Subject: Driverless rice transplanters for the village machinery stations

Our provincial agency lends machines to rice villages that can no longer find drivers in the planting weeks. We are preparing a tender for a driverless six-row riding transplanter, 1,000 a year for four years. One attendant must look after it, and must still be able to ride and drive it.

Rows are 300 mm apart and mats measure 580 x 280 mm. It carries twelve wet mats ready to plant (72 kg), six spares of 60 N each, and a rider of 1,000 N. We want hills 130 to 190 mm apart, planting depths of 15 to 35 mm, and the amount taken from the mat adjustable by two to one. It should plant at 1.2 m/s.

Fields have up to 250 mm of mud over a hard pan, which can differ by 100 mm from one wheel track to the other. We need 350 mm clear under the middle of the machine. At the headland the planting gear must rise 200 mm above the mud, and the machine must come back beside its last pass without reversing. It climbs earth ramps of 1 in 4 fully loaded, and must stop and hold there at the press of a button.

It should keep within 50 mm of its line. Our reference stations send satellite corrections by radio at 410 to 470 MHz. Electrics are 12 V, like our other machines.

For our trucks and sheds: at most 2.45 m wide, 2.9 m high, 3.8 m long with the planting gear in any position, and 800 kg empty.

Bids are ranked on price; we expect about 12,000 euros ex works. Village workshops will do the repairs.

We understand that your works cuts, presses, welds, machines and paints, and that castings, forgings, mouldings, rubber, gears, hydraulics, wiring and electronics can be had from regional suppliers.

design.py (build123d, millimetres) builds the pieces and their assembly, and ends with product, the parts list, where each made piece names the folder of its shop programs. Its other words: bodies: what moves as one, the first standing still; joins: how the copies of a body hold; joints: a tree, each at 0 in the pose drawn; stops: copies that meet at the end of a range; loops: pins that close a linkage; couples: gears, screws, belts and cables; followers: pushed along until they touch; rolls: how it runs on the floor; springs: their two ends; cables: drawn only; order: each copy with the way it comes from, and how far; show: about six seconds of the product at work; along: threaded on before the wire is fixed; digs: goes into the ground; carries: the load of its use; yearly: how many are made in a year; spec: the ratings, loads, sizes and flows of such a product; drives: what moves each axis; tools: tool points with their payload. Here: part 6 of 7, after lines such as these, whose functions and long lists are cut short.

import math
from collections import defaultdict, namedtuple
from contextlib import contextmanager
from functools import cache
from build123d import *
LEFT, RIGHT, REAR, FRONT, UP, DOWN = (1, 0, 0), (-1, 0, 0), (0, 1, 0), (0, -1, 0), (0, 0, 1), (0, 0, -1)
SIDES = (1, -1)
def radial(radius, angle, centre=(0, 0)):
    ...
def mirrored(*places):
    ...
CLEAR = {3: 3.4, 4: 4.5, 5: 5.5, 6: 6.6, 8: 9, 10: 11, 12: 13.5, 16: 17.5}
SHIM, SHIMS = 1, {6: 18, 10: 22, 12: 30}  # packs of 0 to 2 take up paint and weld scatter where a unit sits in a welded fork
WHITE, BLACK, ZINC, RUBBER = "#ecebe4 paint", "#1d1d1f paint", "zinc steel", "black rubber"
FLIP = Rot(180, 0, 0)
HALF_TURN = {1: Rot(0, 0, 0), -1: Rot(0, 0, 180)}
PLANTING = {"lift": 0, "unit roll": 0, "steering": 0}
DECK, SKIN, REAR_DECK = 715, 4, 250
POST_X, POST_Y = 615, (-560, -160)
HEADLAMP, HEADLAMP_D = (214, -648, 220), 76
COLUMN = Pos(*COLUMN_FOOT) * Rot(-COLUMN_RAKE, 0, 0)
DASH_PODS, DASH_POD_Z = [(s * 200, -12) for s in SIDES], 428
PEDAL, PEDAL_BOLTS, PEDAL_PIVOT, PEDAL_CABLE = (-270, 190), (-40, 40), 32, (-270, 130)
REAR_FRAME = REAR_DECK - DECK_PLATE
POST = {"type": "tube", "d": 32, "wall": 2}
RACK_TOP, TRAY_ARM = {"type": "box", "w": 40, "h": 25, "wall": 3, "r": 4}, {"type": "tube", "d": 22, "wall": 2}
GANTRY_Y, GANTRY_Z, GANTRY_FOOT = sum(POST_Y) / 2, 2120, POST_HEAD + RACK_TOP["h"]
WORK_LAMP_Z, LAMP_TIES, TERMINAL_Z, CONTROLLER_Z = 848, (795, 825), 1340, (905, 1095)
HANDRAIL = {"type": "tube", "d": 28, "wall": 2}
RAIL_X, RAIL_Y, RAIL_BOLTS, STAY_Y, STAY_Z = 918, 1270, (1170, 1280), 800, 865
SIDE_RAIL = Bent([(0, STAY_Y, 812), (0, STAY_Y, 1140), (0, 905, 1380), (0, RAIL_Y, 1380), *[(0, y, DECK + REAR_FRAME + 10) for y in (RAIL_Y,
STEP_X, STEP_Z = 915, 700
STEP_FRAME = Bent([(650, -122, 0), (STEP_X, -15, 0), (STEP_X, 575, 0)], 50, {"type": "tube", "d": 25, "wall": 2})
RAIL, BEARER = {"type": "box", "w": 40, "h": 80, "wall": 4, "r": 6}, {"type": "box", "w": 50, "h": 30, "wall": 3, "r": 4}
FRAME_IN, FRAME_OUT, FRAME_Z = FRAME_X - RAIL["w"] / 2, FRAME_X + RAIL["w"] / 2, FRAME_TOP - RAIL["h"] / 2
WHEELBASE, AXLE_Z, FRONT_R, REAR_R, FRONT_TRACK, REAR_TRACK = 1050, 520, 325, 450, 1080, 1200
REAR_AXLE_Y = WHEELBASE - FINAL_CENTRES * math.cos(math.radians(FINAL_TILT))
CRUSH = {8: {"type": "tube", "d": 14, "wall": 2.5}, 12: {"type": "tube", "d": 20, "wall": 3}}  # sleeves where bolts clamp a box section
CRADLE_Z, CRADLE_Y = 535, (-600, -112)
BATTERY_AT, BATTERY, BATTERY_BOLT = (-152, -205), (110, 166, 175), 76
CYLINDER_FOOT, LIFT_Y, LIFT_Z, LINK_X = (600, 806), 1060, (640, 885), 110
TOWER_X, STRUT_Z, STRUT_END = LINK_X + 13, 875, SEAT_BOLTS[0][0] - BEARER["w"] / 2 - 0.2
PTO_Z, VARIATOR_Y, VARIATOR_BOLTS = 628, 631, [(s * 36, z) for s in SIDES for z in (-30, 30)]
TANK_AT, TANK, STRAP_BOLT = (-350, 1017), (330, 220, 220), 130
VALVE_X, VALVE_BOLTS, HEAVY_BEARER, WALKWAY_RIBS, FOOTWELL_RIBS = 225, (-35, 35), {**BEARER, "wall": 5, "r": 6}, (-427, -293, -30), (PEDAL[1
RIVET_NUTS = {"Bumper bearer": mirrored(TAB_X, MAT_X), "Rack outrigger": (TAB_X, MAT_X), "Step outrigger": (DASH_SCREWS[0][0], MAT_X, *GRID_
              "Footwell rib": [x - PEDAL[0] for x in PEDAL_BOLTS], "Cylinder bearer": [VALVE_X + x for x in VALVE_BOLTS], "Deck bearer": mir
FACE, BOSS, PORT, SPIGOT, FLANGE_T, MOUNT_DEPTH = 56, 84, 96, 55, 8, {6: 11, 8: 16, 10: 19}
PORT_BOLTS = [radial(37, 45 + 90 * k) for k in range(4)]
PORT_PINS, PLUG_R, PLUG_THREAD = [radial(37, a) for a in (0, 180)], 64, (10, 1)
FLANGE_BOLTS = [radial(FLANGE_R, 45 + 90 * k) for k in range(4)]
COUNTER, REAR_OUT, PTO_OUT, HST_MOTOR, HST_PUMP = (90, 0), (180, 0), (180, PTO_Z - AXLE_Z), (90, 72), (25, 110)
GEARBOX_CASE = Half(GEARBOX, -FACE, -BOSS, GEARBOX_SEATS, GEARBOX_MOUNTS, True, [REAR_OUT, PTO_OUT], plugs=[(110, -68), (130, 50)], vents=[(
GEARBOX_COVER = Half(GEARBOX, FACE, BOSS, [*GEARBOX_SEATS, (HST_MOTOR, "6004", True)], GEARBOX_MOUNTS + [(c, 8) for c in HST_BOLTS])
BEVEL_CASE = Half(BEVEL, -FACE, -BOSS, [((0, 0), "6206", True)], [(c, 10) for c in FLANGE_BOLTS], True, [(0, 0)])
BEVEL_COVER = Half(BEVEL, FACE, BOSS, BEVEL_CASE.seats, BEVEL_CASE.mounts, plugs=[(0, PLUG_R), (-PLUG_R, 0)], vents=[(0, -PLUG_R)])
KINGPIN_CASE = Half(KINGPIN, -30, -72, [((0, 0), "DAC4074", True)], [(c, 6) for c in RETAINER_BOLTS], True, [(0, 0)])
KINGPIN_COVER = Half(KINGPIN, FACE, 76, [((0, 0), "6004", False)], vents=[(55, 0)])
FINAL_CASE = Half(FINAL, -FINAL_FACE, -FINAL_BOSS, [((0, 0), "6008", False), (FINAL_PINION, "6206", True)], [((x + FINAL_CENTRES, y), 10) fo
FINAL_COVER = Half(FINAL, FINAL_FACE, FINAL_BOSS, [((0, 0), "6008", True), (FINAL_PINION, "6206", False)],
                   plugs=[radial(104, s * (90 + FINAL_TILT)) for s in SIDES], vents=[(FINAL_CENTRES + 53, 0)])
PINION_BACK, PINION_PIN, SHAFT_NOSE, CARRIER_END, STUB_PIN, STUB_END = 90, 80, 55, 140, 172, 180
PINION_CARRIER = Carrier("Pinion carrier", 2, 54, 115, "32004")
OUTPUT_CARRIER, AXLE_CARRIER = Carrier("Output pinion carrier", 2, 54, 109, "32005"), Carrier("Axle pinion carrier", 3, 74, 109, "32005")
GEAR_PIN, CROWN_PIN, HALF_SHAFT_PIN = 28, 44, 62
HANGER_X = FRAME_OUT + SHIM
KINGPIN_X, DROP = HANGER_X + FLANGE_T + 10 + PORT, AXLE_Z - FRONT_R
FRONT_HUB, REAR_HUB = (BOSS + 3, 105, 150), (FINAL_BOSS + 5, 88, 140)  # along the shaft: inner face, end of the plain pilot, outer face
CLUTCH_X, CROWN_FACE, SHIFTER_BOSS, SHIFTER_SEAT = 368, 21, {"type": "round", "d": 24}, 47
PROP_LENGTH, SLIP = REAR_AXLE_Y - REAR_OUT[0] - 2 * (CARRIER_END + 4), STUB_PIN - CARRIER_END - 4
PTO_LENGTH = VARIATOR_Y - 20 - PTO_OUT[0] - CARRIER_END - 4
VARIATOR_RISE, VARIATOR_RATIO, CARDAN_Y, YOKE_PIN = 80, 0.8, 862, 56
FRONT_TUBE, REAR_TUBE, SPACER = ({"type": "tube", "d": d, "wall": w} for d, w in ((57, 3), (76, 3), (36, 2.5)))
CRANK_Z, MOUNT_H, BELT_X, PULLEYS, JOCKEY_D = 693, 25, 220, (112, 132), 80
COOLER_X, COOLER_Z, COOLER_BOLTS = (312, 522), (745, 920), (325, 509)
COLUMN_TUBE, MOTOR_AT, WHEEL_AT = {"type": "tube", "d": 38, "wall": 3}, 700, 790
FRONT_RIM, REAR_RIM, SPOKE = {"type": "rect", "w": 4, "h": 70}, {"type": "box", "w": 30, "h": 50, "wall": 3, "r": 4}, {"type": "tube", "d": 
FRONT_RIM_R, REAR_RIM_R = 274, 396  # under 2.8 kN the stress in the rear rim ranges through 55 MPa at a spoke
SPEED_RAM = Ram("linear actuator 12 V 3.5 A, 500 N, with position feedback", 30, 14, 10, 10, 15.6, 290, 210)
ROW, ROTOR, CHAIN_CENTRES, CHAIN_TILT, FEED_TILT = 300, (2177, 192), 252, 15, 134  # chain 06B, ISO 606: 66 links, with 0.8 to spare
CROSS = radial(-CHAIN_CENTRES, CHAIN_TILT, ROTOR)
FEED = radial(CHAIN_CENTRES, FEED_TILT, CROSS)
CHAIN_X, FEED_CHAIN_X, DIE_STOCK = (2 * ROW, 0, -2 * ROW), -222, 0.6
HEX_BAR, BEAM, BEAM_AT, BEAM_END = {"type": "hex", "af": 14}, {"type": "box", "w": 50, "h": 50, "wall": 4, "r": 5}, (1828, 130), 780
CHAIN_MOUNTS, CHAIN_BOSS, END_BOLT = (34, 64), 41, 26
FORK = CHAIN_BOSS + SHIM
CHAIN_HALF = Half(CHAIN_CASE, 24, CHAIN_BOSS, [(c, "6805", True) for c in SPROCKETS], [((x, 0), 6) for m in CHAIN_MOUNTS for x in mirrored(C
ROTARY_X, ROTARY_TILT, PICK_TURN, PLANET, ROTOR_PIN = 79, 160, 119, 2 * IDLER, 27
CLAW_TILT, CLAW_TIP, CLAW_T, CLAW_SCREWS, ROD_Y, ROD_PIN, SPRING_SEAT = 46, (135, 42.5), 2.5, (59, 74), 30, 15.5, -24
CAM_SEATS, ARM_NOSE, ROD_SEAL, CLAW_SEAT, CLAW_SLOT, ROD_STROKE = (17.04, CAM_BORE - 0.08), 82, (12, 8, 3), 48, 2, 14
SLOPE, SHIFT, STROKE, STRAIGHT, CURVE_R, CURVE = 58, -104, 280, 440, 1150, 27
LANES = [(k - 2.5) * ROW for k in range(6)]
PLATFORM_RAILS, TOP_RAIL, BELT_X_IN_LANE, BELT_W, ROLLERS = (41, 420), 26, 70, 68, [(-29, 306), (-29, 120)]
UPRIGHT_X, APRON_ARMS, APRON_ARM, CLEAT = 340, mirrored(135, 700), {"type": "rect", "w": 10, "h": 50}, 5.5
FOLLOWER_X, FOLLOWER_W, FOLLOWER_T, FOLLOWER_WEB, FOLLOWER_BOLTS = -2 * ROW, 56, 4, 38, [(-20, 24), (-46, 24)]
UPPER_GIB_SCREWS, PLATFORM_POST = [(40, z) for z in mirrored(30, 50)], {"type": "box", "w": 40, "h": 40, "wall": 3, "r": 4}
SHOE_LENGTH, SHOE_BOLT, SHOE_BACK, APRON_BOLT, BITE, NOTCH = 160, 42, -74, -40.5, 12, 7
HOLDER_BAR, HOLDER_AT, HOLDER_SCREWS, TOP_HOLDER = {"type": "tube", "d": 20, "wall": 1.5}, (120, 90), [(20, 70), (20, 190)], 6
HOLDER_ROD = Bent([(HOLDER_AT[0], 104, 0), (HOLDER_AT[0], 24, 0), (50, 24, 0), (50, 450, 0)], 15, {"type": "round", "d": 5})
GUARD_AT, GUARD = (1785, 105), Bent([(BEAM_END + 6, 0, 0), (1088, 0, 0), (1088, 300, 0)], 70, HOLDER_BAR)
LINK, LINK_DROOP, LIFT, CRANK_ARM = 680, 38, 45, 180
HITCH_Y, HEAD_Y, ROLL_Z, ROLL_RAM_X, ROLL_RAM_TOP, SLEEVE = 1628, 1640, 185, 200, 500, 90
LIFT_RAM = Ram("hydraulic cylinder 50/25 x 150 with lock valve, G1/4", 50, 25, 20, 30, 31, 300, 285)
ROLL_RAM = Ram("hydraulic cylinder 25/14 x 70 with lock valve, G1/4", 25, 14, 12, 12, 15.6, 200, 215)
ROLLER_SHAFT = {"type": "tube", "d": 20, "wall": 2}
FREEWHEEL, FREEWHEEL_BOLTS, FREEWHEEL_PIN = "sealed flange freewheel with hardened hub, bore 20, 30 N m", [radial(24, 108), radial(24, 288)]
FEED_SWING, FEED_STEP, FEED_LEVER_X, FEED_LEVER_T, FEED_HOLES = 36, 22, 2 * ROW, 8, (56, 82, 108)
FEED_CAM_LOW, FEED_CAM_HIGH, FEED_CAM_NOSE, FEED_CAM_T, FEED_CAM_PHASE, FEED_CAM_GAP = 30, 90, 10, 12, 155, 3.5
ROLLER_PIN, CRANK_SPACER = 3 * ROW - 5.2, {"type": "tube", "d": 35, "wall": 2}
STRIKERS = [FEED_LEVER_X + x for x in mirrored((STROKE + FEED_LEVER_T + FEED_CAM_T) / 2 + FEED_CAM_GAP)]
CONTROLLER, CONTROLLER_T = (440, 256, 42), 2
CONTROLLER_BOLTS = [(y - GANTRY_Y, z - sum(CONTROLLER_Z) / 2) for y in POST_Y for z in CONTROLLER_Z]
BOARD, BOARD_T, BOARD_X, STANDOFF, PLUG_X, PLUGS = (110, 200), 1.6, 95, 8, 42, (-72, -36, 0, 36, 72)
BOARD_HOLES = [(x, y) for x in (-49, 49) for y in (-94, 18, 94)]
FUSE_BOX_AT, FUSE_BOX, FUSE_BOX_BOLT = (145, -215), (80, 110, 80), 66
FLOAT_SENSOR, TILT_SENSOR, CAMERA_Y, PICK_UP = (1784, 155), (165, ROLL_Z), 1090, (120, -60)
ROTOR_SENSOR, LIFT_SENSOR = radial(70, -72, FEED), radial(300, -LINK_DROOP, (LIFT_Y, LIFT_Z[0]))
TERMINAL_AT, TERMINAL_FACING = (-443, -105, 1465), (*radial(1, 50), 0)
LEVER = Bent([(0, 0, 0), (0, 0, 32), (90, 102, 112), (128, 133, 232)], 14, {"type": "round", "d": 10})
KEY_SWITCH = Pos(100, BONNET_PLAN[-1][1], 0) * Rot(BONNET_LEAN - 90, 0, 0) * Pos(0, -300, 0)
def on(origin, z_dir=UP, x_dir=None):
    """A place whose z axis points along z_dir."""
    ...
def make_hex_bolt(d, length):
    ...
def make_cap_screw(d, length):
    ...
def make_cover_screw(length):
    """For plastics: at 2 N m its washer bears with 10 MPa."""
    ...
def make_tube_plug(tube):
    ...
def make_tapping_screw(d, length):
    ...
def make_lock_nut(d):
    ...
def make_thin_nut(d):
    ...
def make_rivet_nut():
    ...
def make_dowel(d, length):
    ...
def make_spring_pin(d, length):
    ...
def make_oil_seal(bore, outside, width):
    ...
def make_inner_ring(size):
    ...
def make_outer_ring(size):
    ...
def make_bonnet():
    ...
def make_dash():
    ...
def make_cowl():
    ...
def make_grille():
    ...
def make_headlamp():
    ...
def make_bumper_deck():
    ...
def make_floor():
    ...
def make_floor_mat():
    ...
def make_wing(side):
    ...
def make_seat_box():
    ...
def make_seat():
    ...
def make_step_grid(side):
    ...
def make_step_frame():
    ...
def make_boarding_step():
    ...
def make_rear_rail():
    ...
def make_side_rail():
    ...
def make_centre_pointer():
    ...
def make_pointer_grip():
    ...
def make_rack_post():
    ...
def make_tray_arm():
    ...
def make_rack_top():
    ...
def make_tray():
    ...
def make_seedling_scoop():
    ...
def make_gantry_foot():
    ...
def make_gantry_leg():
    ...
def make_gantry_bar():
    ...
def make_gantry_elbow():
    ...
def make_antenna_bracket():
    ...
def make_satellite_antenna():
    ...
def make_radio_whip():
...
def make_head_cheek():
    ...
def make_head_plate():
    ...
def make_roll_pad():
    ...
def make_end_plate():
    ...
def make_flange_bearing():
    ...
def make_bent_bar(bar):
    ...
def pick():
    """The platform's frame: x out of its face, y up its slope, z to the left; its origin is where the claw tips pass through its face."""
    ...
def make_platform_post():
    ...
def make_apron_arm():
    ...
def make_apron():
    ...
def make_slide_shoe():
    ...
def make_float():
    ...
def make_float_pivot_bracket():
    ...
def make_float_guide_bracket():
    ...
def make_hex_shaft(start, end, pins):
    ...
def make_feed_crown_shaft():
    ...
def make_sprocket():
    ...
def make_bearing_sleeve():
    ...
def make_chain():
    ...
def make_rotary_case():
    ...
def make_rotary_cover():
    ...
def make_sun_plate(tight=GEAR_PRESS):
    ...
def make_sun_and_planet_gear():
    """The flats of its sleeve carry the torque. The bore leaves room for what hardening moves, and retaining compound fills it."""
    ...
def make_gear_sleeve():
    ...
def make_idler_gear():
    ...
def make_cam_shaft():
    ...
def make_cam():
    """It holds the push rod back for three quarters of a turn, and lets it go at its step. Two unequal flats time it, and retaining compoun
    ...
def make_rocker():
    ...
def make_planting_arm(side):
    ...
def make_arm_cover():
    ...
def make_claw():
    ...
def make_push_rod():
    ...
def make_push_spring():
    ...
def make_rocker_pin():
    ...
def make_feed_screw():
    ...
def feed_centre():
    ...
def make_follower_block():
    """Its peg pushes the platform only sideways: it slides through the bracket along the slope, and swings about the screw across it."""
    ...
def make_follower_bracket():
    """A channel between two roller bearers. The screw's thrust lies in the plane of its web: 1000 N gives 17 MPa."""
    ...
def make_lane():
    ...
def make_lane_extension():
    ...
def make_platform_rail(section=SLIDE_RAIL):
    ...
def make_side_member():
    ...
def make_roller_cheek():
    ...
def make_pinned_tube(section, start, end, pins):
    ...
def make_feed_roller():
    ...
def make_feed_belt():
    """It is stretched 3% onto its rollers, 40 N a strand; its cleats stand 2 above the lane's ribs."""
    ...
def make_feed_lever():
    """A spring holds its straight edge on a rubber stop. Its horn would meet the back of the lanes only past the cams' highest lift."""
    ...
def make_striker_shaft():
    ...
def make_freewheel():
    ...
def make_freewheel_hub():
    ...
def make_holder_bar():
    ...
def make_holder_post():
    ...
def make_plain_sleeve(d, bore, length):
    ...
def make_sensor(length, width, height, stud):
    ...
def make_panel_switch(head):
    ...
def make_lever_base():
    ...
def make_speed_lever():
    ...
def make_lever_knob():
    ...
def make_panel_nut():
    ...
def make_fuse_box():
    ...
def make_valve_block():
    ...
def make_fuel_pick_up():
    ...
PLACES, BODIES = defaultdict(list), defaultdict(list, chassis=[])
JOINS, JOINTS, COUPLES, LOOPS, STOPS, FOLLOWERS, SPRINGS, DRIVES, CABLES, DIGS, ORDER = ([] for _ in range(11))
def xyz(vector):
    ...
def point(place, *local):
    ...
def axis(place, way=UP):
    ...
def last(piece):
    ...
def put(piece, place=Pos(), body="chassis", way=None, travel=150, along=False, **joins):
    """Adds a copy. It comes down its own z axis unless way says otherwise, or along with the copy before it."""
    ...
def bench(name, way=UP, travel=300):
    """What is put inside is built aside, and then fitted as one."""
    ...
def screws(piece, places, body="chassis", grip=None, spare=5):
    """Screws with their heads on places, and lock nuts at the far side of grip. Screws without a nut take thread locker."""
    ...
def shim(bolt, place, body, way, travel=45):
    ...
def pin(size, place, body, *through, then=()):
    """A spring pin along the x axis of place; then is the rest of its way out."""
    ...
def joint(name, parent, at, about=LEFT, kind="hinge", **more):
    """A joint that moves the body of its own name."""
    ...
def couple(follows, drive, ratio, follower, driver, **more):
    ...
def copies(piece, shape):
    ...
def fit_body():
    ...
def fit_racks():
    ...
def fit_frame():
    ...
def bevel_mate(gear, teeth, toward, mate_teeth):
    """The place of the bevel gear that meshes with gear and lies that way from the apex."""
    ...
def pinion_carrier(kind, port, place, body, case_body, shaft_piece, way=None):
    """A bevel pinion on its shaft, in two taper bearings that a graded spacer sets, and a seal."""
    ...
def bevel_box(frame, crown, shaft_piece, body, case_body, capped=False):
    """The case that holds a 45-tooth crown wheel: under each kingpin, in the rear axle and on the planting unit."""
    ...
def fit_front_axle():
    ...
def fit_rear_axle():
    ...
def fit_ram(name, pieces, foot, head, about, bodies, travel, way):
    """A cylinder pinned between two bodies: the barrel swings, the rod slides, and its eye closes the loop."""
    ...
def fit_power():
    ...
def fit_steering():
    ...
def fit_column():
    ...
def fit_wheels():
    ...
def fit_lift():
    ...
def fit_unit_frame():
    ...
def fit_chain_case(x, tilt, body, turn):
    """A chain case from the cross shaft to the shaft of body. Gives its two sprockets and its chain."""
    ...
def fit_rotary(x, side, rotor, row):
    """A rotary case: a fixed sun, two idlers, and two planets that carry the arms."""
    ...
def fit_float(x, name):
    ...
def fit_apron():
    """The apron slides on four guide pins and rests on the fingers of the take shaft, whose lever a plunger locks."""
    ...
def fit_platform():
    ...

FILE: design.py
def fit_planter():
    centre = (0, *FEED)
    pinion_at = on(centre, FRONT)
    line = bevel_mate(pinion_at, 15, LEFT, 45)
    rotors = [f"{name} rotor" for name in ("left", "centre", "right")]
    with bench("planting unit", REAR, 400):
        fit_unit_frame()
        studded("Float sensor", on((FORK + 5, *FLOAT_SENSOR), LEFT, DOWN), 5, "unit", 17)
        studded("Tilt sensor", on((TILT_SENSOR[0], HEAD_Y + 10, ROLL_Z), REAR, DOWN), 10, "unit", 25)
        with bench("feed box", REAR, 250):
            crown = bevel_box(on(centre, LEFT, FRONT), line, "Feed crown shaft", "feed shaft", "unit")
            pinion = pinion_carrier(AXLE_CARRIER, pinion_at, pinion_at, "feed pinion", "unit", "Axle pinion")
        couple("feed pinion", "feed shaft", 3, pinion, crown)
        for seat in [on(centre, (s, 0, 0)) * Pos(*c, BOSS) for s in SIDES for c in FLANGE_BOLTS]:
            shim(10, seat, "unit", UP if seat.position.Z > FEED[1] else DOWN, 30)
            put("Hex bolt M10x25", seat * Pos(0, 0, SHIM + 8), "unit", [axis(seat, (0, 0, 40)), (0, 0, 350)])
        with bench("feed chain case"):
            wheels, chain = fit_chain_case(FEED_CHAIN_X, FEED_TILT, "feed shaft", on(centre, LEFT).inverse() * line)
        couple("cross shaft", "feed shaft", 1, wheels[1], wheels[0], belt=chain)
        screws("Hex bolt M6x14", [on((FEED_CHAIN_X - CHAIN_BOSS - 5, *c), RIGHT) for c in chain_mounts(FEED_TILT)], "unit")
        shaft = put("Feed shaft", line, "feed shaft", RIGHT, 800)
        screw = put("Feed screw", line, "feed shaft", [(-31, 0, 0), (0, -200, 0)])
        put("Follower block", pick() * Pos(*feed_centre(), SHIFT + FOLLOWER_X), "follower", along=True)
        with bench("striker shaft", [(19, 0, 0), (0, -300, 0)]):
            striker = put("Striker shaft", line, "feed shaft")
            for z, way in zip(STRIKERS, (LEFT, RIGHT)):
                middle = line * Pos(0, 0, z) * Rot(0, 0, FEED_CAM_PHASE)
                pin("6x45", middle * HALF_TURN[-1], "feed shaft", striker, put("Feed cam", middle * Pos(0, 0, -FEED_CAM_T / 2), "feed shaft", way, 400))
        studded("Rotor sensor", on((BEAM_END, *ROTOR_SENSOR), RIGHT, DOWN), 6, "unit", 20)  # it sees the left cam once a turn: the clutch opens with the claws clear, and a slipping limiter shows
        for s in SIDES:
            end = on((s * (BEAM_END + 6), *FEED), (s, 0, 0))
            put("Flange bearing", end, "unit")
            screws("Hex bolt M6x14", [end * Pos(0, k, 8) for k in mirrored(END_BOLT)], "unit")
        for z, hub in ((-97, "Feed crown shaft-1"), (-392, screw)):
            pin("5x24", line * Pos(0, 0, z) * Rot(0, 0, 90), "feed shaft", shaft, hub)
        pin("6x30", line * Pos(0, 0, 97), "feed shaft", striker, "Feed crown shaft-1")
        fit_apron()
        for k, (x, rotor) in enumerate(zip(CHAIN_X, rotors)):
            with bench(f"chain case of {rotor}", REAR):
                wheels, chain = fit_chain_case(x, CHAIN_TILT, rotor, Rot(0, 0, ROTARY_TILT))
                shaft = put("Rotor shaft", on((x, *ROTOR), LEFT) * Rot(0, 0, ROTARY_TILT), rotor, travel=250)
                for n, s in enumerate(SIDES, 1):
                    out, side = (s, 0, 0), on((x + s * (CHAIN_BOSS + 2.5) - 2.5, *ROTOR), LEFT, (0, *radial(1, CLAW_TILT)))
                    put("Sun plate", side, "unit", out)  # bedded in sealant, it shuts the way along the rotor shaft
                    screws("Hex bolt M6x14", [on((x + s * (CHAIN_BOSS + 5), *radial(-m, CHAIN_TILT, ROTOR)), out) for m in CHAIN_MOUNTS], "unit")
                    with bench(f"rotary case of row {2 * k + n}", out):
                        fit_rotary(x, s, rotor, 2 * k + n)
                    pin("5x24", on((x + s * (ROTARY_X + ROTOR_PIN), *ROTOR), LEFT) * Rot(0, 0, 90 + ROTARY_TILT), rotor, shaft, last("Rotary cover"))
            for seat in [on((x + s * CHAIN_BOSS, *c), (s, 0, 0)) for s in SIDES for c in chain_mounts(CHAIN_TILT)]:
                shim(6, seat, "unit", UP)  # moved from side to side, they centre the claws in their notches
                screws("Hex bolt M6x16", [seat * Pos(0, 0, SHIM + 5)], "unit")
            joint(rotor, "unit", (x, *ROTOR))
            couple(rotor, "cross shaft", 1, *wheels, belt=chain)
            fit_float(x, rotor.split()[0])
        cross = on((0, *CROSS), LEFT)
        shaft = put("Cross shaft", cross, "cross shaft", travel=1800)  # sealant shuts the hexagon bores of the bearing sleeves
        for z in mirrored(CHAIN_BOSS + 2.7):
            pin("5x24", cross * Pos(0, 0, FEED_CHAIN_X + z) * Rot(0, 0, -90), "cross shaft", shaft)
        for x in mirrored(UPRIGHT_X):
            shoe = pick() * Pos(0, PLATFORM_RAILS[1], x)
            put("Slide shoe", shoe, "unit", axis(shoe, LEFT))
            screws("Hex bolt M6x55", [shoe * on((SHOE_BACK - PLATFORM_POST["w"], s, 0), RIGHT) for s in mirrored(SHOE_BOLT)], "unit", PLATFORM_POST["w"] + 4)
        fit_platform()
    pin("8x60", on((0, HEAD_Y - SLEEVE - 7.3, ROLL_Z), FRONT), "unit", "Roll pin-1")
    pin("6x30", pinion_at * Pos(0, 0, STUB_PIN), "feed pinion", pinion, "Cardan yoke-2", then=[(20, 0, 0), (0, -150, 0), (0, 0, -300)])
    foot, head = (ROLL_RAM_X, HITCH_Y - 8, ROLL_RAM_TOP), (ROLL_RAM_X, HITCH_Y - 8, ROLL_Z)
    by = fit_ram("roll cylinder", ("Roll cylinder", "Roll rod"), foot, head, REAR, ("hitch", "unit"), [-32, 32], FRONT)
    for at, body in ((foot, "hitch"), (head, "unit")):
        put("Shoulder screw 12", on(at, FRONT) * Pos(0, 0, -8), body, travel=40)
    joint("unit roll", "hitch", (0, HEAD_Y, ROLL_Z), REAR, range=[-8, 8], moves="unit")
    joint("feed pinion", "unit", centre, REAR)
    # The whole drive line is counted from the feed shaft, which turns with the rotors. With the clutch open, the drag of its seals holds the cams' 0.2 N m
    joint("feed shaft", "unit", centre, after=PLANTING, holds_by=[last("Oil seal 30x52x7"), "Feed crown shaft-1"])
    joint("cross shaft", "unit", (0, *CROSS))
    DRIVES.append({"joint": "unit roll", "by": by, "rated": 700, "peak": 880, "speed": 5, "brake": True})  # 120 bar on 337 mm2 at 200 mm; the brake is a lock valve


def studded(piece, place, grip, body="chassis", travel=50):
    """A unit whose M8 stud goes through grip."""
    put(piece, place, body, travel=travel)
    put("Lock nut M8", place * Pos(0, 0, -grip) * FLIP, body, travel=20)


def fit_controls():
    left, right = (Pos(*c, DECK + DASH_POD_Z) for c in DASH_PODS)
    for piece, place in (("Stop button", right), ("Key switch", Pos(0, 0, DECK) * KEY_SWITCH), ("Lever base", left)):
        put(piece, place)
        if place is left:
            lever = put("Speed lever", left * Pos(0, 0, 16), "speed lever", along=True)
        put("Panel nut", place * Pos(0, 0, -SKIN) * FLIP, travel=45)
    put("Lever knob", left * Pos(0, 0, 16) * on(LEVER.points[-1], Vector(LEVER.points[-1]) - LEVER.points[-2]), "speed lever", press=lever)
    joint("speed lever", "chassis", point(left, 0, 0, 16), range=[-12, 20], holds_by=["Lever base-1", lever])


def fit_electrics():
    (length, _, depth), box = CONTROLLER, on((POST["d"] / 2 - POST_X, GANTRY_Y, sum(CONTROLLER_Z) / 2), LEFT)
    with bench("controller", LEFT, 100):
        base = put("Controller base", box)
        for x, y in BOARD_HOLES:
            put("Standoff", box * Pos(BOARD_X + x, y), way=RIGHT, press=base)
        for y in PLUGS:
            put("Grommet", box * on((length / 2, y, depth / 2), LEFT))
        put("Control board", box * Pos(BOARD_X, 0, STANDOFF))
        screws("Button screw M3x6", [box * Pos(BOARD_X + x, y, STANDOFF + BOARD_T) for x, y in BOARD_HOLES])
    for c in CONTROLLER_BOLTS:
        put("Lid spacer", box * Pos(*c, CONTROLLER_T), travel=60)
    put("Controller lid", box * on((0, 0, depth), DOWN, REAR), way=LEFT, travel=100)
    screws("Hex bolt M6x90", [box * Pos(*c, depth) for c in CONTROLLER_BOLTS], grip=depth + POST["d"])
    put("Terminal arm", Pos(POST["d"] / 2 - POST_X, POST_Y[1], TERMINAL_Z), way=LEFT, travel=60)
    put("Lock nut M8", on((-POST["d"] / 2 - POST_X, POST_Y[1], TERMINAL_Z), RIGHT), travel=20)
    put("Terminal", on(TERMINAL_AT, TERMINAL_FACING), travel=30)
    studded("Rear camera", on((14 - RAIL_X, CAMERA_Y, SIDE_RAIL.points[2][2]), LEFT), HANDRAIL["d"])
    lay_cables(box)


def cable(d, *route, finish=RUBBER):
    """Runs straight from point to point and bends round each. A point is (x, y, z) on the chassis, or (x, y, z, body)."""
    points, through = [Vector(*p[:3]) for p in route], []
    for k, (a, b) in enumerate(zip(points, points[1:])):
        way, ease = (b - a).normalized(), min(5 * d, 0.48 * (b - a).length)
        for stop, at in ((route[k], a + way * ease * (k > 0)), (route[k + 1], b - way * ease * (k < len(points) - 2))):
            through.append([(*stop, "chassis")[3], xyz(at), xyz(way)])
    CABLES.append({"d": d, "finish": finish, "through": through})


def along_link(x, end=550):
    return [(x, *radial(r, -LINK_DROOP, (LIFT_Y, LIFT_Z[0])), "lift") for r in (330, end)]


def lay_cables(box):
    # Under the deck, the ties that hold cables and hoses to the frame and the clips on the hoses are left out
    top, y, z = CRADLE_Z + FUSE_BOX[2], GANTRY_Y, GANTRY_Z
    power, outputs, inputs, terminal, receiver = (point(box, BOARD_X + PLUG_X + 6, k, CONTROLLER[2] / 2) for k in PLUGS)

    # Antennas to the receiver, receiver and terminal to the controller
    cable(5, (505, y + 25, z + 70), (470, y + 45, z + 50), (440, y + 40, z + 10), (360, y + 32, z + 4), (320, y + 19, z + 3), (-270, y + 19, z + 3), (-305, y + 36, z - 8), (-336, y + 36, z - 8))
    cable(5, (390, y + 18, z + 46), (385, y + 50, z + 46), (320, y + 19, z - 3), (-270, y + 19, z - 3), (-305, y + 36, z + 18), (-336, y + 36, z + 18))
    cable(5, (-505, y + 25, z + 70), (-450, y + 70, z + 65), (-270, y + 75, z + 55), (-270, y + 55, z - 8), (-336, y + 55, z - 8))
    cable(5, (-390, y + 18, z + 46), (-385, y + 55, z + 50), (-295, y + 55, z + 55), (-295, y + 55, z + 18), (-336, y + 55, z + 18))
    cable(8, (-549, y + 46, z), (-610, y + 50, z - 5), (-590, y + 50, z - 110), (-545, y + 45, z - 130), (-POST_X, y + 20.5, z - 180), (-POST_X, y + 20.5, 1800), (-610, -122, 1785),
          (-POST_X, -139.5, 1620), (-POST_X, -139.5, 1500), (-600, -130, 1250), (-578, -85, 1160), (-578, -85, receiver[2]), receiver)
    cable(8, (-425, -85, 1375), (-425, -85, 1310), (-560, -70, 1250), (-578, -70, terminal[2]), terminal)
    # Controller to the fuse box, under the floor
    for plug, lane, x in ((power, -89, 118), (outputs, -80, 136), (inputs, -71, 154)):
        cable(8, plug, (plug[0], lane, plug[2]), (-596, lane, 860), (-596, lane, 668), (-530, lane, 668), (-460, lane, 696), (x, lane, 696), (x, -172, 696), (x, -172, top))
    # Battery, earth, and starter with alternator and ignition
    cable(10, (-122, -150, 724), (-122, -150, 765), (-122, -235, 765), (118, -235, 765), (118, -235, top), finish="#c0281e plastic")
    cable(10, (-182, -150, 724), (-182, -150, 765), (-182, -265, 765), (-72, -265, 745), (-72, -325, 745))
    cable(12, (160, -270, 585), (160, -605, 585), (110, -605, 658), (50, -605, 658))
    # Lamps
    x, back, level = Vector(HEADLAMP) + (0, 0, DECK - 22)
    cable(5, (172, -255, top), (172, -255, 850), (190, -530, level), (x, -600, level), (x, back, level))
    cable(5, (154, -255, top), (154, -255, 860), (160, -570, 965), (-180, -570, 965), (-x, -600, level), (-x, back, level))
    for s, home in ((1, [(245, -245, 555), (185, -245, 555)]), (-1, [(-245, -305, 550), (120, -305, 550), (120, -270, 550)])):
        cable(5, *[(s * a, b, c) for a, b, c in ((700, -528, 848), (700, -490, 848), (645, -490, 885), (POST_X, POST_Y[0] + 19.5, 870), (POST_X, POST_Y[0] + 19.5, 765), (615, -512, 725), (615, -512, 668), (520, -520, 668), (480, -520, 696), (245, -520, 696), (245, -400, 555))], *home)
    # Dash: steering motor, speed lever, key switch, stop button
    cable(8, point(COLUMN, 0, -88, MOTOR_AT + 21), (0, -30, 1320), (0, -30, 1225), (0, -50, 1175), (0, -50, 1080), (136, -195, 900), (136, -195, top))
    cable(5, (*DASH_PODS[0], DECK + DASH_POD_Z - 40), (*DASH_PODS[0], 1040), (172, -215, 880), (172, -215, top))
    cable(5, *[point(Pos(0, 0, DECK) * KEY_SWITCH, 0, 0, k) for k in (-40, -100)], (154, -195, 860), (154, -195, top))
    cable(6, (*DASH_PODS[1], DECK + DASH_POD_Z - 40), (*DASH_PODS[1], 1040), (-100, -195, 860), (118, -195, 820), (118, -195, top))
    # Steering angle sensor, speed actuator, valves, planting clutch, camera
    cable(5, (105, -175, 595), (47, -175, 595))
    # Those that go rearward leave the fuse box along the cradle's floor, 40 under the belt, and rise outside it
    cable(6, (185, -180, 546), (244, -180, 546), (244, -120, 572), (244, 440, 574), (150, 440, 580), (150, 452, 545, "speed actuator barrel"), (179, 452, 545, "speed actuator barrel"))
    cable(8, (185, -192, 546), (247, -192, 548), (247, -125, 586), (246, 720, 586), (250, 720, 735), (250, 665, 735))
    cable(6, (185, -204, 546), (250, -204, 556), (252, -130, 595), (252, 150, 595), (239, 600, 600), (150, 721, 668), (70, 721, 668))
    cable(5, (-883, CAMERA_Y - 28, 1380), (-880, 1020, 1375), (-860, 1060, 1260), (-870, 1170, 1300), (-890, 1235, 1230), (-870, 1235, 920), (-160, 1235, 920), (-160, 1235, 720),
          (-160, 700, 700), (-160, 640, 660), (-160, -20, 660), (-160, -59, 696), (172, -59, 696), (172, -172, 696), (172, -172, top))
    # Side clutch shifters, and the pedal's pull cable to the dump valve
    cable(6, (185, -168, 546), (238, -168, 546), (246, -110, 546), (272, -60, 590), (272, 730, 590), (CLUTCH_X, 750, AXLE_Z), (CLUTCH_X, REAR_AXLE_Y - SHIFTER_SEAT - 90, AXLE_Z))
    cable(6, (135, -270, 546), (135, -316, 546), (-236, -316, 554), (-236, 730, 554), (-CLUTCH_X, 750, AXLE_Z), (-CLUTCH_X, REAR_AXLE_Y - SHIFTER_SEAT - 90, AXLE_Z))
    cable(5, (PEDAL[0], PEDAL[1] - 20, 722), (*PEDAL_CABLE, 745), (*PEDAL_CABLE, 694), (-120, 80, 694), (130, 80, 694), (130, 80, 660))
    # Sensors of the lift and the planting unit, along the lower link; so laid, no lead is shorter than the full lift needs
    cable(5, (185, -247, 552), (232, -247, 552), (240, -110, 552), (264, -60, 590), (264, 720, 590), (234, 780, 560), (142, 1020, 720), (142, 1190, 720), (142, 1240, 560, "lift"), (*point(PLACES["Tilt sensor"][0], 60, 0, 11), "lift"), (*point(PLACES["Tilt sensor"][0], 27, 0, 11), "lift"))
    for x, level, end in ((152, 558, [(165, 1715, 260), (165, 1715, ROLL_Z), (165, HEAD_Y + 32, ROLL_Z)]), (162, 564, [(150, 1790, 215), (110, 1735, 195), (56, 1735, 195), (56, 1784, 205), (56, 1784, 170)]),
                          (157, 570, [(200, 1790, 175), (771, ROTOR_SENSOR[0], 180), (771, ROTOR_SENSOR[0], ROTOR_SENSOR[1] - 18.6)])):
        cable(5, (185, 88 - 2 * x, 548), (x + 86, 88 - 2 * x, 550), (251, -140, level), (251, 780, level), (x, 1020, 710), (x, 1220, 715), *along_link(x), (x, 1570, 335, "hitch"), (x, 1680, 320, "unit"),
              *[(*p, "unit") for p in end])
    cable(5, (185, -258, 560), (250, -258, 562), (252, -140, 579), (252, 790, 579), (345, 830, 579), (345, 900, 690), (417, 985, 760), (417, 985, 832), (417, 950, 832))  # the cooler's fan
    # Oil hoses: tank to pump, pump to valves, case drain, valves to cooler, cooler to tank, lift cylinder, roll cylinder. Then the fuel line.
    cable(16, (380, 1025, 650), (380, 920, 650), (380, 770, 700), (185, 770, 700), (185, 620, 660), (140, 500, 648), (140, 160, 648))
    cable(12, (160, 160, 648), (160, 480, 648), (215, 570, 635), (215, 647, 635), (215, 647, DECK - SKIN))
    cable(12, (110, 122, 600), (110, 480, 600), (195, 570, 615), (195, 647, 615), (195, 647, DECK - SKIN))
    cable(12, (VALVE_X + 45, 640, 735), (335, 640, 735), (335, 790, 700), (335, 867, 700), (335, 867, COOLER_Z[0]))
    cable(12, (500, 867, COOLER_Z[0]), (500, 867, 700), (450, 960, 700), (450, 1025, 700))
    cable(10, (180, 650, 735), (90, 650, 735), (90, 656, 808, "lift cylinder barrel"), (41, 656, 808, "lift cylinder barrel"))
    cable(10, (192, 665, 735), (192, 760, 740), (110, 880, 814, "lift cylinder barrel"), (41, 880, 814, "lift cylinder barrel"))
    # The roll cylinder's hoses follow the lower link, and rise to their ports in a loop that is still slack at full lift
    for x, end, port in ((210, 600, ROLL_RAM_TOP - 34), (228, 470, ROLL_RAM_TOP - 180)):
        cable(10, (x, 665, 735), (x, 1220, 735), *along_link(x, end), (x, 1535, port, "hitch"), (ROLL_RAM_X, 1591, port, "roll cylinder barrel"))
    cable(9, (-230, 946, 918), (-230, 880, 915), (-230, 780, 660), (-230, -290, 660), (-230, -290, 800), (-190, -400, 900), (-130, -400, 900))


fit_frame()
fit_steering()
fit_front_axle()
fit_rear_axle()
fit_power()
fit_wheels()
fit_lift()
fit_planter()
fit_body()
fit_column()
fit_racks()
fit_electrics()

if __name__ == "__main__":
    assembly = Compound(children=[
        *copies("Front cross member", make_cross_member(2 * FRAME_IN)),  # Front cross member
        *copies("Frame rail", make_frame_rail()),  # Frame rail
        *copies("Pointer lug", make_pointer_lug()),  # Pointer lug
        *copies("Engine cradle", make_engine_cradle()),  # Engine cradle
        *copies("Bumper bearer", make_bearer(-470, 470, RIVET_NUTS["Bumper bearer"])),  # Bumper bearer
        *copies("Floor rib", make_bearer(-575, 575)),  # Floor rib
        *copies("Floor bearer", make_bearer(12.5 - STEP_X, STEP_X - 12.5, RIVET_NUTS["Floor bearer"])),  # Floor bearer
        *copies("Cylinder bearer", make_bearer(-FRAME_OUT, FRAME_OUT, RIVET_NUTS["Cylinder bearer"], HEAVY_BEARER)),  # Cylinder bearer
        *copies("Variator plate", make_variator_plate()),  # Variator plate
        *copies("Actuator lug", make_actuator_lug()),  # Actuator lug
        *copies("Jockey lug", make_jockey_lug()),  # Jockey lug
        *copies("Tank tray", make_tank_tray()),  # Tank tray
        *copies("Cylinder lug", make_cylinder_lug()),  # Cylinder lug
        *copies("Tie-down loop", make_tie_down_loop()),  # Tie-down loop
        *copies("Rack outrigger", make_rack_outrigger()),  # Rack outrigger
        *copies("Stay cap", make_stay_cap()),  # Stay cap
        *copies("Walkway rib", make_bearer(FRAME_IN, 530)),  # Walkway rib
        *copies("Footwell rib", make_bearer(80, 565, RIVET_NUTS["Footwell rib"])),  # Footwell rib
        *copies("Step outrigger", make_bearer(FRAME_IN, STEP_X - 12.5, RIVET_NUTS["Step outrigger"])),  # Step outrigger
        *copies("Step frame", make_step_frame()),  # Step frame
        *copies("Boarding step", make_boarding_step()),  # Boarding step
        *copies("Tower stub", make_cross_member(FRAME_IN - TOWER_X - 8)),  # Tower stub
        *copies("Tower plate", make_tower_plate()),  # Tower plate
        *copies("Upright", make_bearer(0, REAR_FRAME)),  # Upright
        *copies("Rail stay", make_rail_stay()),  # Rail stay
        *copies("Seat post", make_bearer(0, REAR_DECK - BEARER["h"])),  # Seat post
        *copies("Row guide arm", make_row_guide_arm()),  # Row guide arm
        *copies("Row guide", make_row_guide()),  # Row guide
        *copies("Deck bearer", make_bearer(-820, 820, RIVET_NUTS["Deck bearer"])),  # Deck bearer
        *copies("Rear bearer", make_rear_bearer()),  # Rear bearer
        *copies("Seat bearer", make_seat_bearer()),  # Seat bearer
        *copies("Rail sleeve", make_length(CRUSH[12], 0, RAIL["w"])),  # Rail sleeve
        *copies("Bearer sleeve", make_length(CRUSH[8], 0, BEARER["h"])),  # Bearer sleeve
        *copies("Muffler sleeve", make_length(CRUSH[8], 0, BEARER["w"])),  # Muffler sleeve
        *copies("Rivet nut", make_rivet_nut()),  # Rivet nut
        *copies("Steering gear", make_steering_gear()),  # Steering gear
        *copies("Steering input", make_steering_input()),  # Steering input
        *copies("Drop arm", make_drop_arm()),  # Drop arm
        *copies("Gearbox case", make_case_half(GEARBOX_CASE)),  # Gearbox case
        *copies("Inner ring 6008", make_inner_ring("6008")),  # Inner ring 6008
        *copies("Outer ring 6008", make_outer_ring("6008")),  # Outer ring 6008
        *copies("Inner ring 6004", make_inner_ring("6004")),  # Inner ring 6004
        *copies("Outer ring 6004", make_outer_ring("6004")),  # Outer ring 6004
        *copies("Differential", make_differential()),  # Differential
        *copies("Side gear", make_side_gear()),  # Side gear
        *copies("Gearbox shaft", make_shaft(20, -FACE - 12, FACE + 12, 8, (-GEAR_PIN, GEAR_PIN, CROWN_PIN))),  # Gearbox shaft
        *copies("Gear 72", make_output_gear()),  # Gear 72
        *copies("Spring pin 8x30", make_spring_pin(8, 30)),  # Spring pin 8x30
        *copies("Crown wheel 30", make_bevel_gear(30, 15, FACE, 20, CROWN_PIN)),  # Crown wheel 30
        *copies("Gear 36", make_gear(36)),  # Gear 36
        *copies("Pinion 18", make_gear(18)),  # Pinion 18
        *copies("Gear 54", make_gear(54)),  # Gear 54
        *copies("Dowel 8x16", make_dowel(8, 16)),  # Dowel 8x16
        *copies("Gearbox cover", make_case_half(GEARBOX_COVER)),  # Gearbox cover
        *copies("Cap screw M8x30", make_cap_screw(8, 30)),  # Cap screw M8x30
        *copies("Oil seal 40x58x7", make_oil_seal(40, 58, 7)),  # Oil seal 40x58x7
        *copies("Pinion carrier", make_pinion_carrier(PINION_CARRIER)),  # Pinion carrier
        *copies("Inner ring 32004", make_inner_ring("32004")),  # Inner ring 32004
        *copies("Outer ring 32004", make_outer_ring("32004")),  # Outer ring 32004
        *copies("Oil seal 25x42x7", make_oil_seal(25, 42, 7)),  # Oil seal 25x42x7
        *copies("Bevel pinion 2 to 1", make_bevel_gear(15, 30, PINION_CARRIER.back, 20, spline=20)),  # Bevel pinion 2 to 1
        *copies("Spring pin 6x30", make_spring_pin(6, 30)),  # Spring pin 6x30
        *copies("Cap screw M8x25", make_cap_screw(8, 25)),  # Cap screw M8x25
        *copies("Hydrostatic unit", make_hydrostatic_unit()),  # Hydrostatic unit
        *copies("Motor shaft", make_motor_shaft()),  # Motor shaft
        *copies("Pump shaft", make_pump_shaft()),  # Pump shaft
        *copies("Swash lever", make_swash_lever()),  # Swash lever
        *copies("Front axle tube", make_length(FRONT_TUBE, BOSS + FLANGE_T, HANGER_X)),  # Front axle tube
        *copies("Front axle flange", make_axle_flange(48)),  # Front axle flange
        *copies("Front hanger", make_hanger(50.5, (CLEAR[8], PORT_BOLTS), (10, PORT_PINS))),  # Front hanger
        *copies("Hex bolt M10x25", make_hex_bolt(10, 25)),  # Hex bolt M10x25
        *copies("Half shaft", make_half_shaft()),  # Half shaft
        *copies("Bevel case", make_case_half(BEVEL_CASE)),  # Bevel case
        *copies("Inner ring 6206", make_inner_ring("6206")),  # Inner ring 6206
        *copies("Outer ring 6206", make_outer_ring("6206")),  # Outer ring 6206
        *copies("Front hub shaft", make_front_hub_shaft()),  # Front hub shaft

        *copies("Crown spacer", make_length(SPACER, -FACE, 21)),  # Crown spacer
        *copies("Crown wheel 45", make_bevel_gear(45, 15, FACE, 30, spline=36)),  # Crown wheel 45
        *copies("Spring pin 10x45", make_spring_pin(10, 45)),  # Spring pin 10x45
        *copies("Bevel cover", make_case_half(BEVEL_COVER)),  # Bevel cover
        *copies("Oil seal 30x52x7", make_oil_seal(30, 52, 7)),  # Oil seal 30x52x7
        *copies("Sealing cap", make_sealing_cap()),  # Sealing cap
        *copies("Swivel spindle", make_swivel_spindle()),  # Swivel spindle
        *copies("Inner ring NJ1004", make_inner_ring("NJ1004")),  # Inner ring NJ1004
        *copies("Outer ring NJ1004", make_outer_ring("NJ1004")),  # Outer ring NJ1004
        *copies("Kingpin shaft", make_shaft(20, SHAFT_NOSE, DROP + FACE + 12, 8, (PINION_PIN, DROP + CROWN_PIN))),  # Kingpin shaft
        *copies("Steering arm", make_steering_arm()),  # Steering arm
        *copies("Kingpin case", make_case_half(KINGPIN_CASE)),  # Kingpin case
        *copies("Inner ring DAC4074", make_inner_ring("DAC4074")),  # Inner ring DAC4074
        *copies("Outer ring DAC4074", make_outer_ring("DAC4074")),  # Outer ring DAC4074
        *copies("Kingpin cover", make_case_half(KINGPIN_COVER)),  # Kingpin cover
        *copies("Pump pulley", make_pulley(PULLEYS[1], 20)),  # Pump pulley
        *copies("Spring pin 8x45", make_spring_pin(8, 45)),  # Spring pin 8x45
        *copies("Propeller shaft", make_drive_shaft(PROP_LENGTH)),  # Propeller shaft
        *copies("Planting shaft", make_drive_shaft(PTO_LENGTH)),  # Planting shaft
        *copies("Lock nut M12", make_lock_nut(12)),  # Lock nut M12
        *copies("Hex bolt M12x70", make_hex_bolt(12, 70)),  # Hex bolt M12x70
        *copies("Variator", make_variator()),  # Variator
        *copies("Variator input", make_variator_shaft(VARIATOR_Y - PTO_OUT[0] - CARRIER_END - 4 - PTO_LENGTH + SLIP)),  # Variator input
        *copies("Variator output", make_variator_shaft(CARDAN_Y - YOKE_PIN - VARIATOR_Y - 140)),  # Variator output
        *copies("Hex bolt M8x20", make_hex_bolt(8, 20)),  # Hex bolt M8x20
        *copies("Rear cross shaft", make_rear_cross_shaft()),  # Rear cross shaft
        *copies("Rear axle tube", make_rear_axle_tube()),  # Rear axle tube
        *copies("Rear hanger", make_hanger(REAR_TUBE["d"] + 0.2)),  # Rear hanger
        *copies("Rear axle flange", make_axle_flange(68)),  # Rear axle flange
        *copies("Final drive case", make_case_half(FINAL_CASE)),  # Final drive case
        *copies("Final pinion", make_final_pinion()),  # Final pinion
        *copies("Rear hub shaft", make_rear_hub_shaft()),  # Rear hub shaft
        *copies("Final gear", make_final_gear()),  # Final gear
        *copies("Final drive cover", make_case_half(FINAL_COVER)),  # Final drive cover
        *copies("Side clutch", make_side_clutch()),  # Side clutch
        *copies("Engine", make_engine()),  # Engine
        *copies("Crankshaft", make_crankshaft()),  # Crankshaft
        *copies("Engine pulley", make_pulley(PULLEYS[0], 25)),  # Engine pulley
        *copies("Engine mount", make_engine_mount()),  # Engine mount
        *copies("Lock nut M10", make_lock_nut(10)),  # Lock nut M10
        *copies("Jockey stud", make_jockey_stud()),  # Jockey stud
        *copies("Jockey wheel", make_jockey_wheel()),  # Jockey wheel
        *copies("Oil tank", make_oil_tank()),  # Oil tank
        *copies("Hex bolt M12x60", make_hex_bolt(12, 60)),  # Hex bolt M12x60
        *copies("V-belt", make_v_belt()),  # V-belt
        *copies("Muffler", make_muffler()),  # Muffler
        *copies("Hex bolt M8x70", make_hex_bolt(8, 70)),  # Hex bolt M8x70
        *copies("Lock nut M8", make_lock_nut(8)),  # Lock nut M8
        *copies("Speed actuator", make_barrel(SPEED_RAM)),  # Speed actuator
        *copies("Speed actuator rod", make_piston_rod(SPEED_RAM)),  # Speed actuator rod
        *copies("Shoulder screw 10", make_shoulder_screw(10, 8, 13)),  # Shoulder screw 10
        *copies("Battery", make_battery()),  # Battery
        *copies("Battery strap", make_strap(BATTERY[0], BATTERY[2], BATTERY_BOLT)),  # Battery strap
        *copies("Hex bolt M6x20", make_hex_bolt(6, 20)),  # Hex bolt M6x20
        *copies("Lock nut M6", make_lock_nut(6)),  # Lock nut M6
        *copies("Fuse box", make_fuse_box()),  # Fuse box
        *copies("Valve block", make_valve_block()),  # Valve block
        *copies("Fuel tank", make_fuel_tank()),  # Fuel tank
        *copies("Fuel cap", make_fuel_cap()),  # Fuel cap
        *copies("Fuel pick-up", make_fuel_pick_up()),  # Fuel pick-up
        *copies("Tank strap", make_strap(TANK[1], TANK[2], STRAP_BOLT)),  # Tank strap
        *copies("Column tube", make_column_tube()),  # Column tube
        *copies("Tie rod", make_tie_rod()),  # Tie rod
        *copies("Rod end", make_rod_end()),  # Rod end
        *copies("Rod end ball", make_rod_end_ball()),  # Rod end ball
        *copies("Thin nut M12", make_thin_nut(12)),  # Thin nut M12
        *copies("Shoulder screw 12", make_shoulder_screw(12, 10, 16)),  # Shoulder screw 12
        *copies("Front hub", make_hub(30, 50, *FRONT_HUB)),  # Front hub
        *copies("Wheel disc", make_wheel_disc()),  # Wheel disc
        *copies("Front rim", make_rim(FRONT_RIM, FRONT_RIM_R)),  # Front rim
        *copies("Front tyre", make_front_tyre()),  # Front tyre
        *copies("Rear hub", make_hub(40, 60, *REAR_HUB)),  # Rear hub
        *copies("Spoke plate", make_spoke_plate()),  # Spoke plate
        *copies("Spoke", make_length(SPOKE, 50, REAR_RIM_R - 0.4)),  # Spoke
        *copies("Rear rim", make_rim(REAR_RIM, REAR_RIM_R)),  # Rear rim
        *copies("Rear tyre", make_rear_tyre()),  # Rear tyre
        *copies("Cardan yoke", make_cardan_yoke()),  # Cardan yoke
        *copies("Cardan cross", make_cardan_cross()),  # Cardan cross
        *copies("Cardan tube", make_cardan_tube()),  # Cardan tube
        *copies("Cardan slider", make_cardan_slider()),  # Cardan slider
        *copies("Lift cylinder", make_barrel(LIFT_RAM)),  # Lift cylinder
        *copies("Lift rod", make_piston_rod(LIFT_RAM)),  # Lift rod
        *copies("Cylinder pin", make_shaft(20, -38, 38, 6, mirrored(29.5))),  # Cylinder pin
        *copies("Hitch plate", make_hitch_plate()),  # Hitch plate
        *copies("Hitch cheek", make_hitch_cheek()),  # Hitch cheek
        *copies("Roll sleeve", make_sleeve(60, 46, 42, SLEEVE, 25)),  # Roll sleeve
        *copies("Roll bush", make_bush(40, 46, 1.5, 25)),  # Roll bush
        *copies("Lower link", make_lower_link()),  # Lower link
        *copies("Link bush", make_bush(20, 24, 2, 15.8)),  # Link bush
        *copies("Shoulder screw 20", make_shoulder_screw(20, 16, 32)),  # Shoulder screw 20
        *copies("Lock nut M16", make_lock_nut(16)),  # Lock nut M16
        *copies("Crank spacer", make_pinned_tube(CRANK_SPACER, 15.8, TOWER_X - 14.2, [TOWER_X - 22])),  # Crank spacer
        *copies("Crank pin", make_shaft(LIFT_RAM.head, 2 - TOWER_X, TOWER_X - 2, 6, mirrored(TOWER_X - 22))),  # Crank pin
        *copies("Spring pin 6x36", make_spring_pin(6, 36)),  # Spring pin 6x36
        *copies("Top link", make_top_link()),  # Top link
        *copies("Link sleeve", make_sleeve(32, 24, 21, 2 * TOWER_X - 4.4, 16)),  # Link sleeve
        *copies("Link pin", make_shaft(20, -TOWER_X - 24, TOWER_X + 24, 6, mirrored(TOWER_X + 11.5))),  # Link pin
        *copies("Beam", make_length(BEAM, -BEAM_END - 12, BEAM_END + 12)),  # Beam
        *copies("Carrier plate", make_carrier_plate()),  # Carrier plate
        *copies("Head cheek", make_head_cheek()),  # Head cheek
        *copies("Head plate", make_head_plate()),  # Head plate
        *copies("Roll pin", make_shaft(40, -16, SLEEVE + 22, 8, [SLEEVE + 7.3])),  # Roll pin
        *copies("Roll pad", make_roll_pad()),  # Roll pad
        *copies("Feed case bracket", make_feed_case_bracket()),  # Feed case bracket
        *copies("End plate", make_end_plate()),  # End plate
        *copies("Apron guard", make_bent_bar(GUARD)),  # Apron guard
        *copies("Platform post", make_platform_post()),  # Platform post
        *copies("Apron arm", make_apron_arm()),  # Apron arm
        *copies("Tube plug 20", make_tube_plug(HOLDER_BAR)),  # Tube plug 20
        *copies("Float sensor", make_sensor(30, 30, 18, 16)),  # Float sensor
        *copies("Tilt sensor", make_sensor(44, 40, 22, 22)),  # Tilt sensor
        *copies("Feed crown shaft", make_feed_crown_shaft()),  # Feed crown shaft
        *copies("Chain case half", make_case_half(CHAIN_HALF)),  # Chain case half
        *copies("Inner ring 6805", make_inner_ring("6805")),  # Inner ring 6805
        *copies("Outer ring 6805", make_outer_ring("6805")),  # Outer ring 6805
        *copies("Bearing sleeve", make_bearing_sleeve()),  # Bearing sleeve
        *copies("Sprocket", make_sprocket()),  # Sprocket
        *copies("Chain", make_chain()),  # Chain
        *copies("Cap screw M5x16", make_cap_screw(5, 16)),  # Cap screw M5x16
        *copies("Hex bolt M6x14", make_hex_bolt(6, 14)),  # Hex bolt M6x14
        *copies("Feed shaft", make_hex_shaft(-408, -76, (-392, -97))),  # Feed shaft
        *copies("Feed screw", make_feed_screw()),  # Feed screw
        *copies("Follower block", make_follower_block()),  # Follower block
        *copies("Striker shaft", make_striker_shaft()),  # Striker shaft
        *copies("Flange bearing", make_flange_bearing()),  # Flange bearing
        *copies("Spring pin 5x24", make_spring_pin(5, 24)),  # Spring pin 5x24
        *copies("Rotor shaft", make_hex_shaft(-ROTARY_X - 35, ROTARY_X + 35, mirrored(ROTARY_X + ROTOR_PIN))),  # Rotor shaft
        *copies("Sun plate", make_sun_plate()),  # Sun plate
        *copies("Rotary case", make_rotary_case()),  # Rotary case
        *copies("Gear sleeve", make_gear_sleeve()),  # Gear sleeve
        *copies("Sun and planet gear", make_sun_and_planet_gear()),  # Sun and planet gear
        *copies("Dowel 12x40", make_dowel(12, 40)),  # Dowel 12x40
        *copies("Idler gear", make_idler_gear()),  # Idler gear
        *copies("Cam shaft", make_cam_shaft()),  # Cam shaft
        *copies("Rotary cover", make_rotary_cover()),  # Rotary cover
        *copies("Left planting arm", make_planting_arm(1)),  # Left planting arm
        *copies("Cap screw M5x8", make_cap_screw(5, 8)),  # Cap screw M5x8
        *copies("Cam", make_cam()),  # Cam
        *copies("Rocker", make_rocker()),  # Rocker
        *copies("Rocker pin", make_rocker_pin()),  # Rocker pin
        *copies("Push spring", make_push_spring()),  # Push spring
        *copies("Rod seal", make_plain_sleeve(*ROD_SEAL)),  # Rod seal
        *copies("Push rod", make_push_rod()),  # Push rod
        *copies("Arm cover", make_arm_cover()),  # Arm cover
        *copies("Cap screw M4x8", make_cap_screw(4, 8)),  # Cap screw M4x8
        *copies("Claw", make_claw()),  # Claw
        *copies("Right planting arm", make_planting_arm(-1)),  # Right planting arm
        *copies("Float", make_float()),  # Float
        *copies("Float pivot bracket", make_float_pivot_bracket()),  # Float pivot bracket
        *copies("Float guide bracket", make_float_guide_bracket()),  # Float guide bracket
        *copies("Hex bolt M8x110", make_hex_bolt(8, 110)),  # Hex bolt M8x110
        *copies("Spring pin 8x100", make_spring_pin(8, 100)),  # Spring pin 8x100
        *copies("Cross shaft", make_hex_shaft(-CHAIN_X[0] - 46, CHAIN_X[0] + 46, [FEED_CHAIN_X + x for x in mirrored(CHAIN_BOSS + 2.7)])),  # Cross shaft
        *copies("Apron", make_apron()),  # Apron
        *copies("Slide shoe", make_slide_shoe()),  # Slide shoe
        *copies("Platform rail", make_platform_rail()),  # Platform rail
        *copies("Lane", make_lane()),  # Lane
        *copies("Lane extension", make_lane_extension()),  # Lane extension
        *copies("Cover screw M6x20", make_cover_screw(20)),  # Cover screw M6x20
        *copies("Roller shaft", make_pinned_tube(ROLLER_SHAFT, -3 * ROW - 2.8, 3 * ROW + 2.8, LANES + mirrored(ROLLER_PIN) + [FEED_LEVER_X + FREEWHEEL_PIN])),  # Roller shaft
        *copies("Feed roller", make_feed_roller()),  # Feed roller
        *copies("Spring pin 6x45", make_spring_pin(6, 45)),  # Spring pin 6x45
        *copies("Feed lever", make_feed_lever()),  # Feed lever
        *copies("Freewheel", make_freewheel()),  # Freewheel
        *copies("Freewheel hub", make_freewheel_hub()),  # Freewheel hub
        *copies("Feed belt", make_feed_belt()),  # Feed belt
        *copies("Roller cheek", make_roller_cheek()),  # Roller cheek
        *copies("Roller bush", make_bush(20, 24, 2, 5)),  # Roller bush
        *copies("Side member", make_side_member()),  # Side member
        *copies("Cap screw M5x35", make_cap_screw(5, 35)),  # Cap screw M5x35
        *copies("Holder bar", make_holder_bar()),  # Holder bar
        *copies("Holder post", make_holder_post()),  # Holder post
        *copies("Holder rod", make_bent_bar(HOLDER_ROD)),  # Holder rod
        *copies("Tapping screw 4.8x13", make_tapping_screw(4.8, 13)),  # Tapping screw 4.8x13
        *copies("Follower bracket", make_follower_bracket()),  # Follower bracket
        *copies("Spring pin 8x60", make_spring_pin(8, 60)),  # Spring pin 8x60
        *copies("Roll cylinder", make_barrel(ROLL_RAM)),  # Roll cylinder
        *copies("Roll rod", make_piston_rod(ROLL_RAM)),  # Roll rod
        *copies("Bumper deck", make_bumper_deck()),  # Bumper deck
        *copies("Floor", make_floor()),  # Floor
        *copies("Floor mat", make_floor_mat()),  # Floor mat
        *copies("Cover screw M6x25", make_cover_screw(25)),  # Cover screw M6x25
        *copies("Seat box", make_seat_box()),  # Seat box
        *copies("Seat", make_seat()),  # Seat
        *copies("Hex bolt M8x50", make_hex_bolt(8, 50)),  # Hex bolt M8x50
        *copies("Left step grid", make_step_grid(1)),  # Left step grid
        *copies("Left wing", make_wing(1)),  # Left wing
        *copies("Side rail", make_side_rail()),  # Side rail
        *copies("Right step grid", make_step_grid(-1)),  # Right step grid
        *copies("Right wing", make_wing(-1)),  # Right wing
        *copies("Rear rail", make_rear_rail()),  # Rear rail
        *copies("Tube plug 25", make_tube_plug(STEP_FRAME.section)),  # Tube plug 25
        *copies("Tube plug 28", make_tube_plug(HANDRAIL)),  # Tube plug 28
        *copies("Dash", make_dash()),  # Dash
        *copies("Stop button", make_panel_switch([(30, 12), (20, 20), (40, 32)])),  # Stop button
        *copies("Panel nut", make_panel_nut()),  # Panel nut
        *copies("Key switch", make_panel_switch([(30, 6), (20, 14)])),  # Key switch
        *copies("Lever base", make_lever_base()),  # Lever base
        *copies("Speed lever", make_speed_lever()),  # Speed lever
        *copies("Lever knob", make_lever_knob()),  # Lever knob
        *copies("Bonnet", make_bonnet()),  # Bonnet
        *copies("Grille", make_grille()),  # Grille
        *copies("Headlamp", make_headlamp()),  # Headlamp
        *copies("Cowl", make_cowl()),  # Cowl
        *copies("Centre pointer", make_centre_pointer()),  # Centre pointer
        *copies("Lock nut M5", make_lock_nut(5)),  # Lock nut M5
        *copies("Pointer grip", make_pointer_grip()),  # Pointer grip
        *copies("Steering shaft", make_shaft(20, 35, WHEEL_AT + 30, 6, (50, MOTOR_AT + 72, WHEEL_AT + 12))),  # Steering shaft
        *copies("Steering motor", make_steering_motor()),  # Steering motor
        *copies("Steering rotor", make_steering_rotor()),  # Steering rotor
        *copies("Steering wheel", make_steering_wheel()),  # Steering wheel
        *copies("Rack top", make_rack_top()),  # Rack top
        *copies("Rack post", make_rack_post()),  # Rack post
        *copies("Tray arm", make_tray_arm()),  # Tray arm
        *copies("Thin nut M8", make_thin_nut(8)),  # Thin nut M8
        *copies("Tray", make_tray()),  # Tray
        *copies("Seedling scoop", make_seedling_scoop()),  # Seedling scoop
        *copies("Work lamp", make_work_lamp()),  # Work lamp
        *copies("Work lamp lens", make_work_lamp_lens()),  # Work lamp lens
        *copies("Tube plug 22", make_tube_plug(TRAY_ARM)),  # Tube plug 22
        *copies("Gantry bar", make_gantry_bar()),  # Gantry bar
        *copies("Antenna bracket", make_antenna_bracket()),  # Antenna bracket
        *copies("Satellite antenna", make_satellite_antenna()),  # Satellite antenna
        *copies("Radio whip", make_radio_whip()),  # Radio whip
        *copies("Gantry elbow", make_gantry_elbow()),  # Gantry elbow
        *copies("Gantry leg", make_gantry_leg()),  # Gantry leg
        *copies("Gantry foot", make_gantry_foot()),  # Gantry foot
        *copies("Hex bolt M6x60", make_hex_bolt(6, 60)),  # Hex bolt M6x60
        *copies("Receiver", make_receiver()),  # Receiver
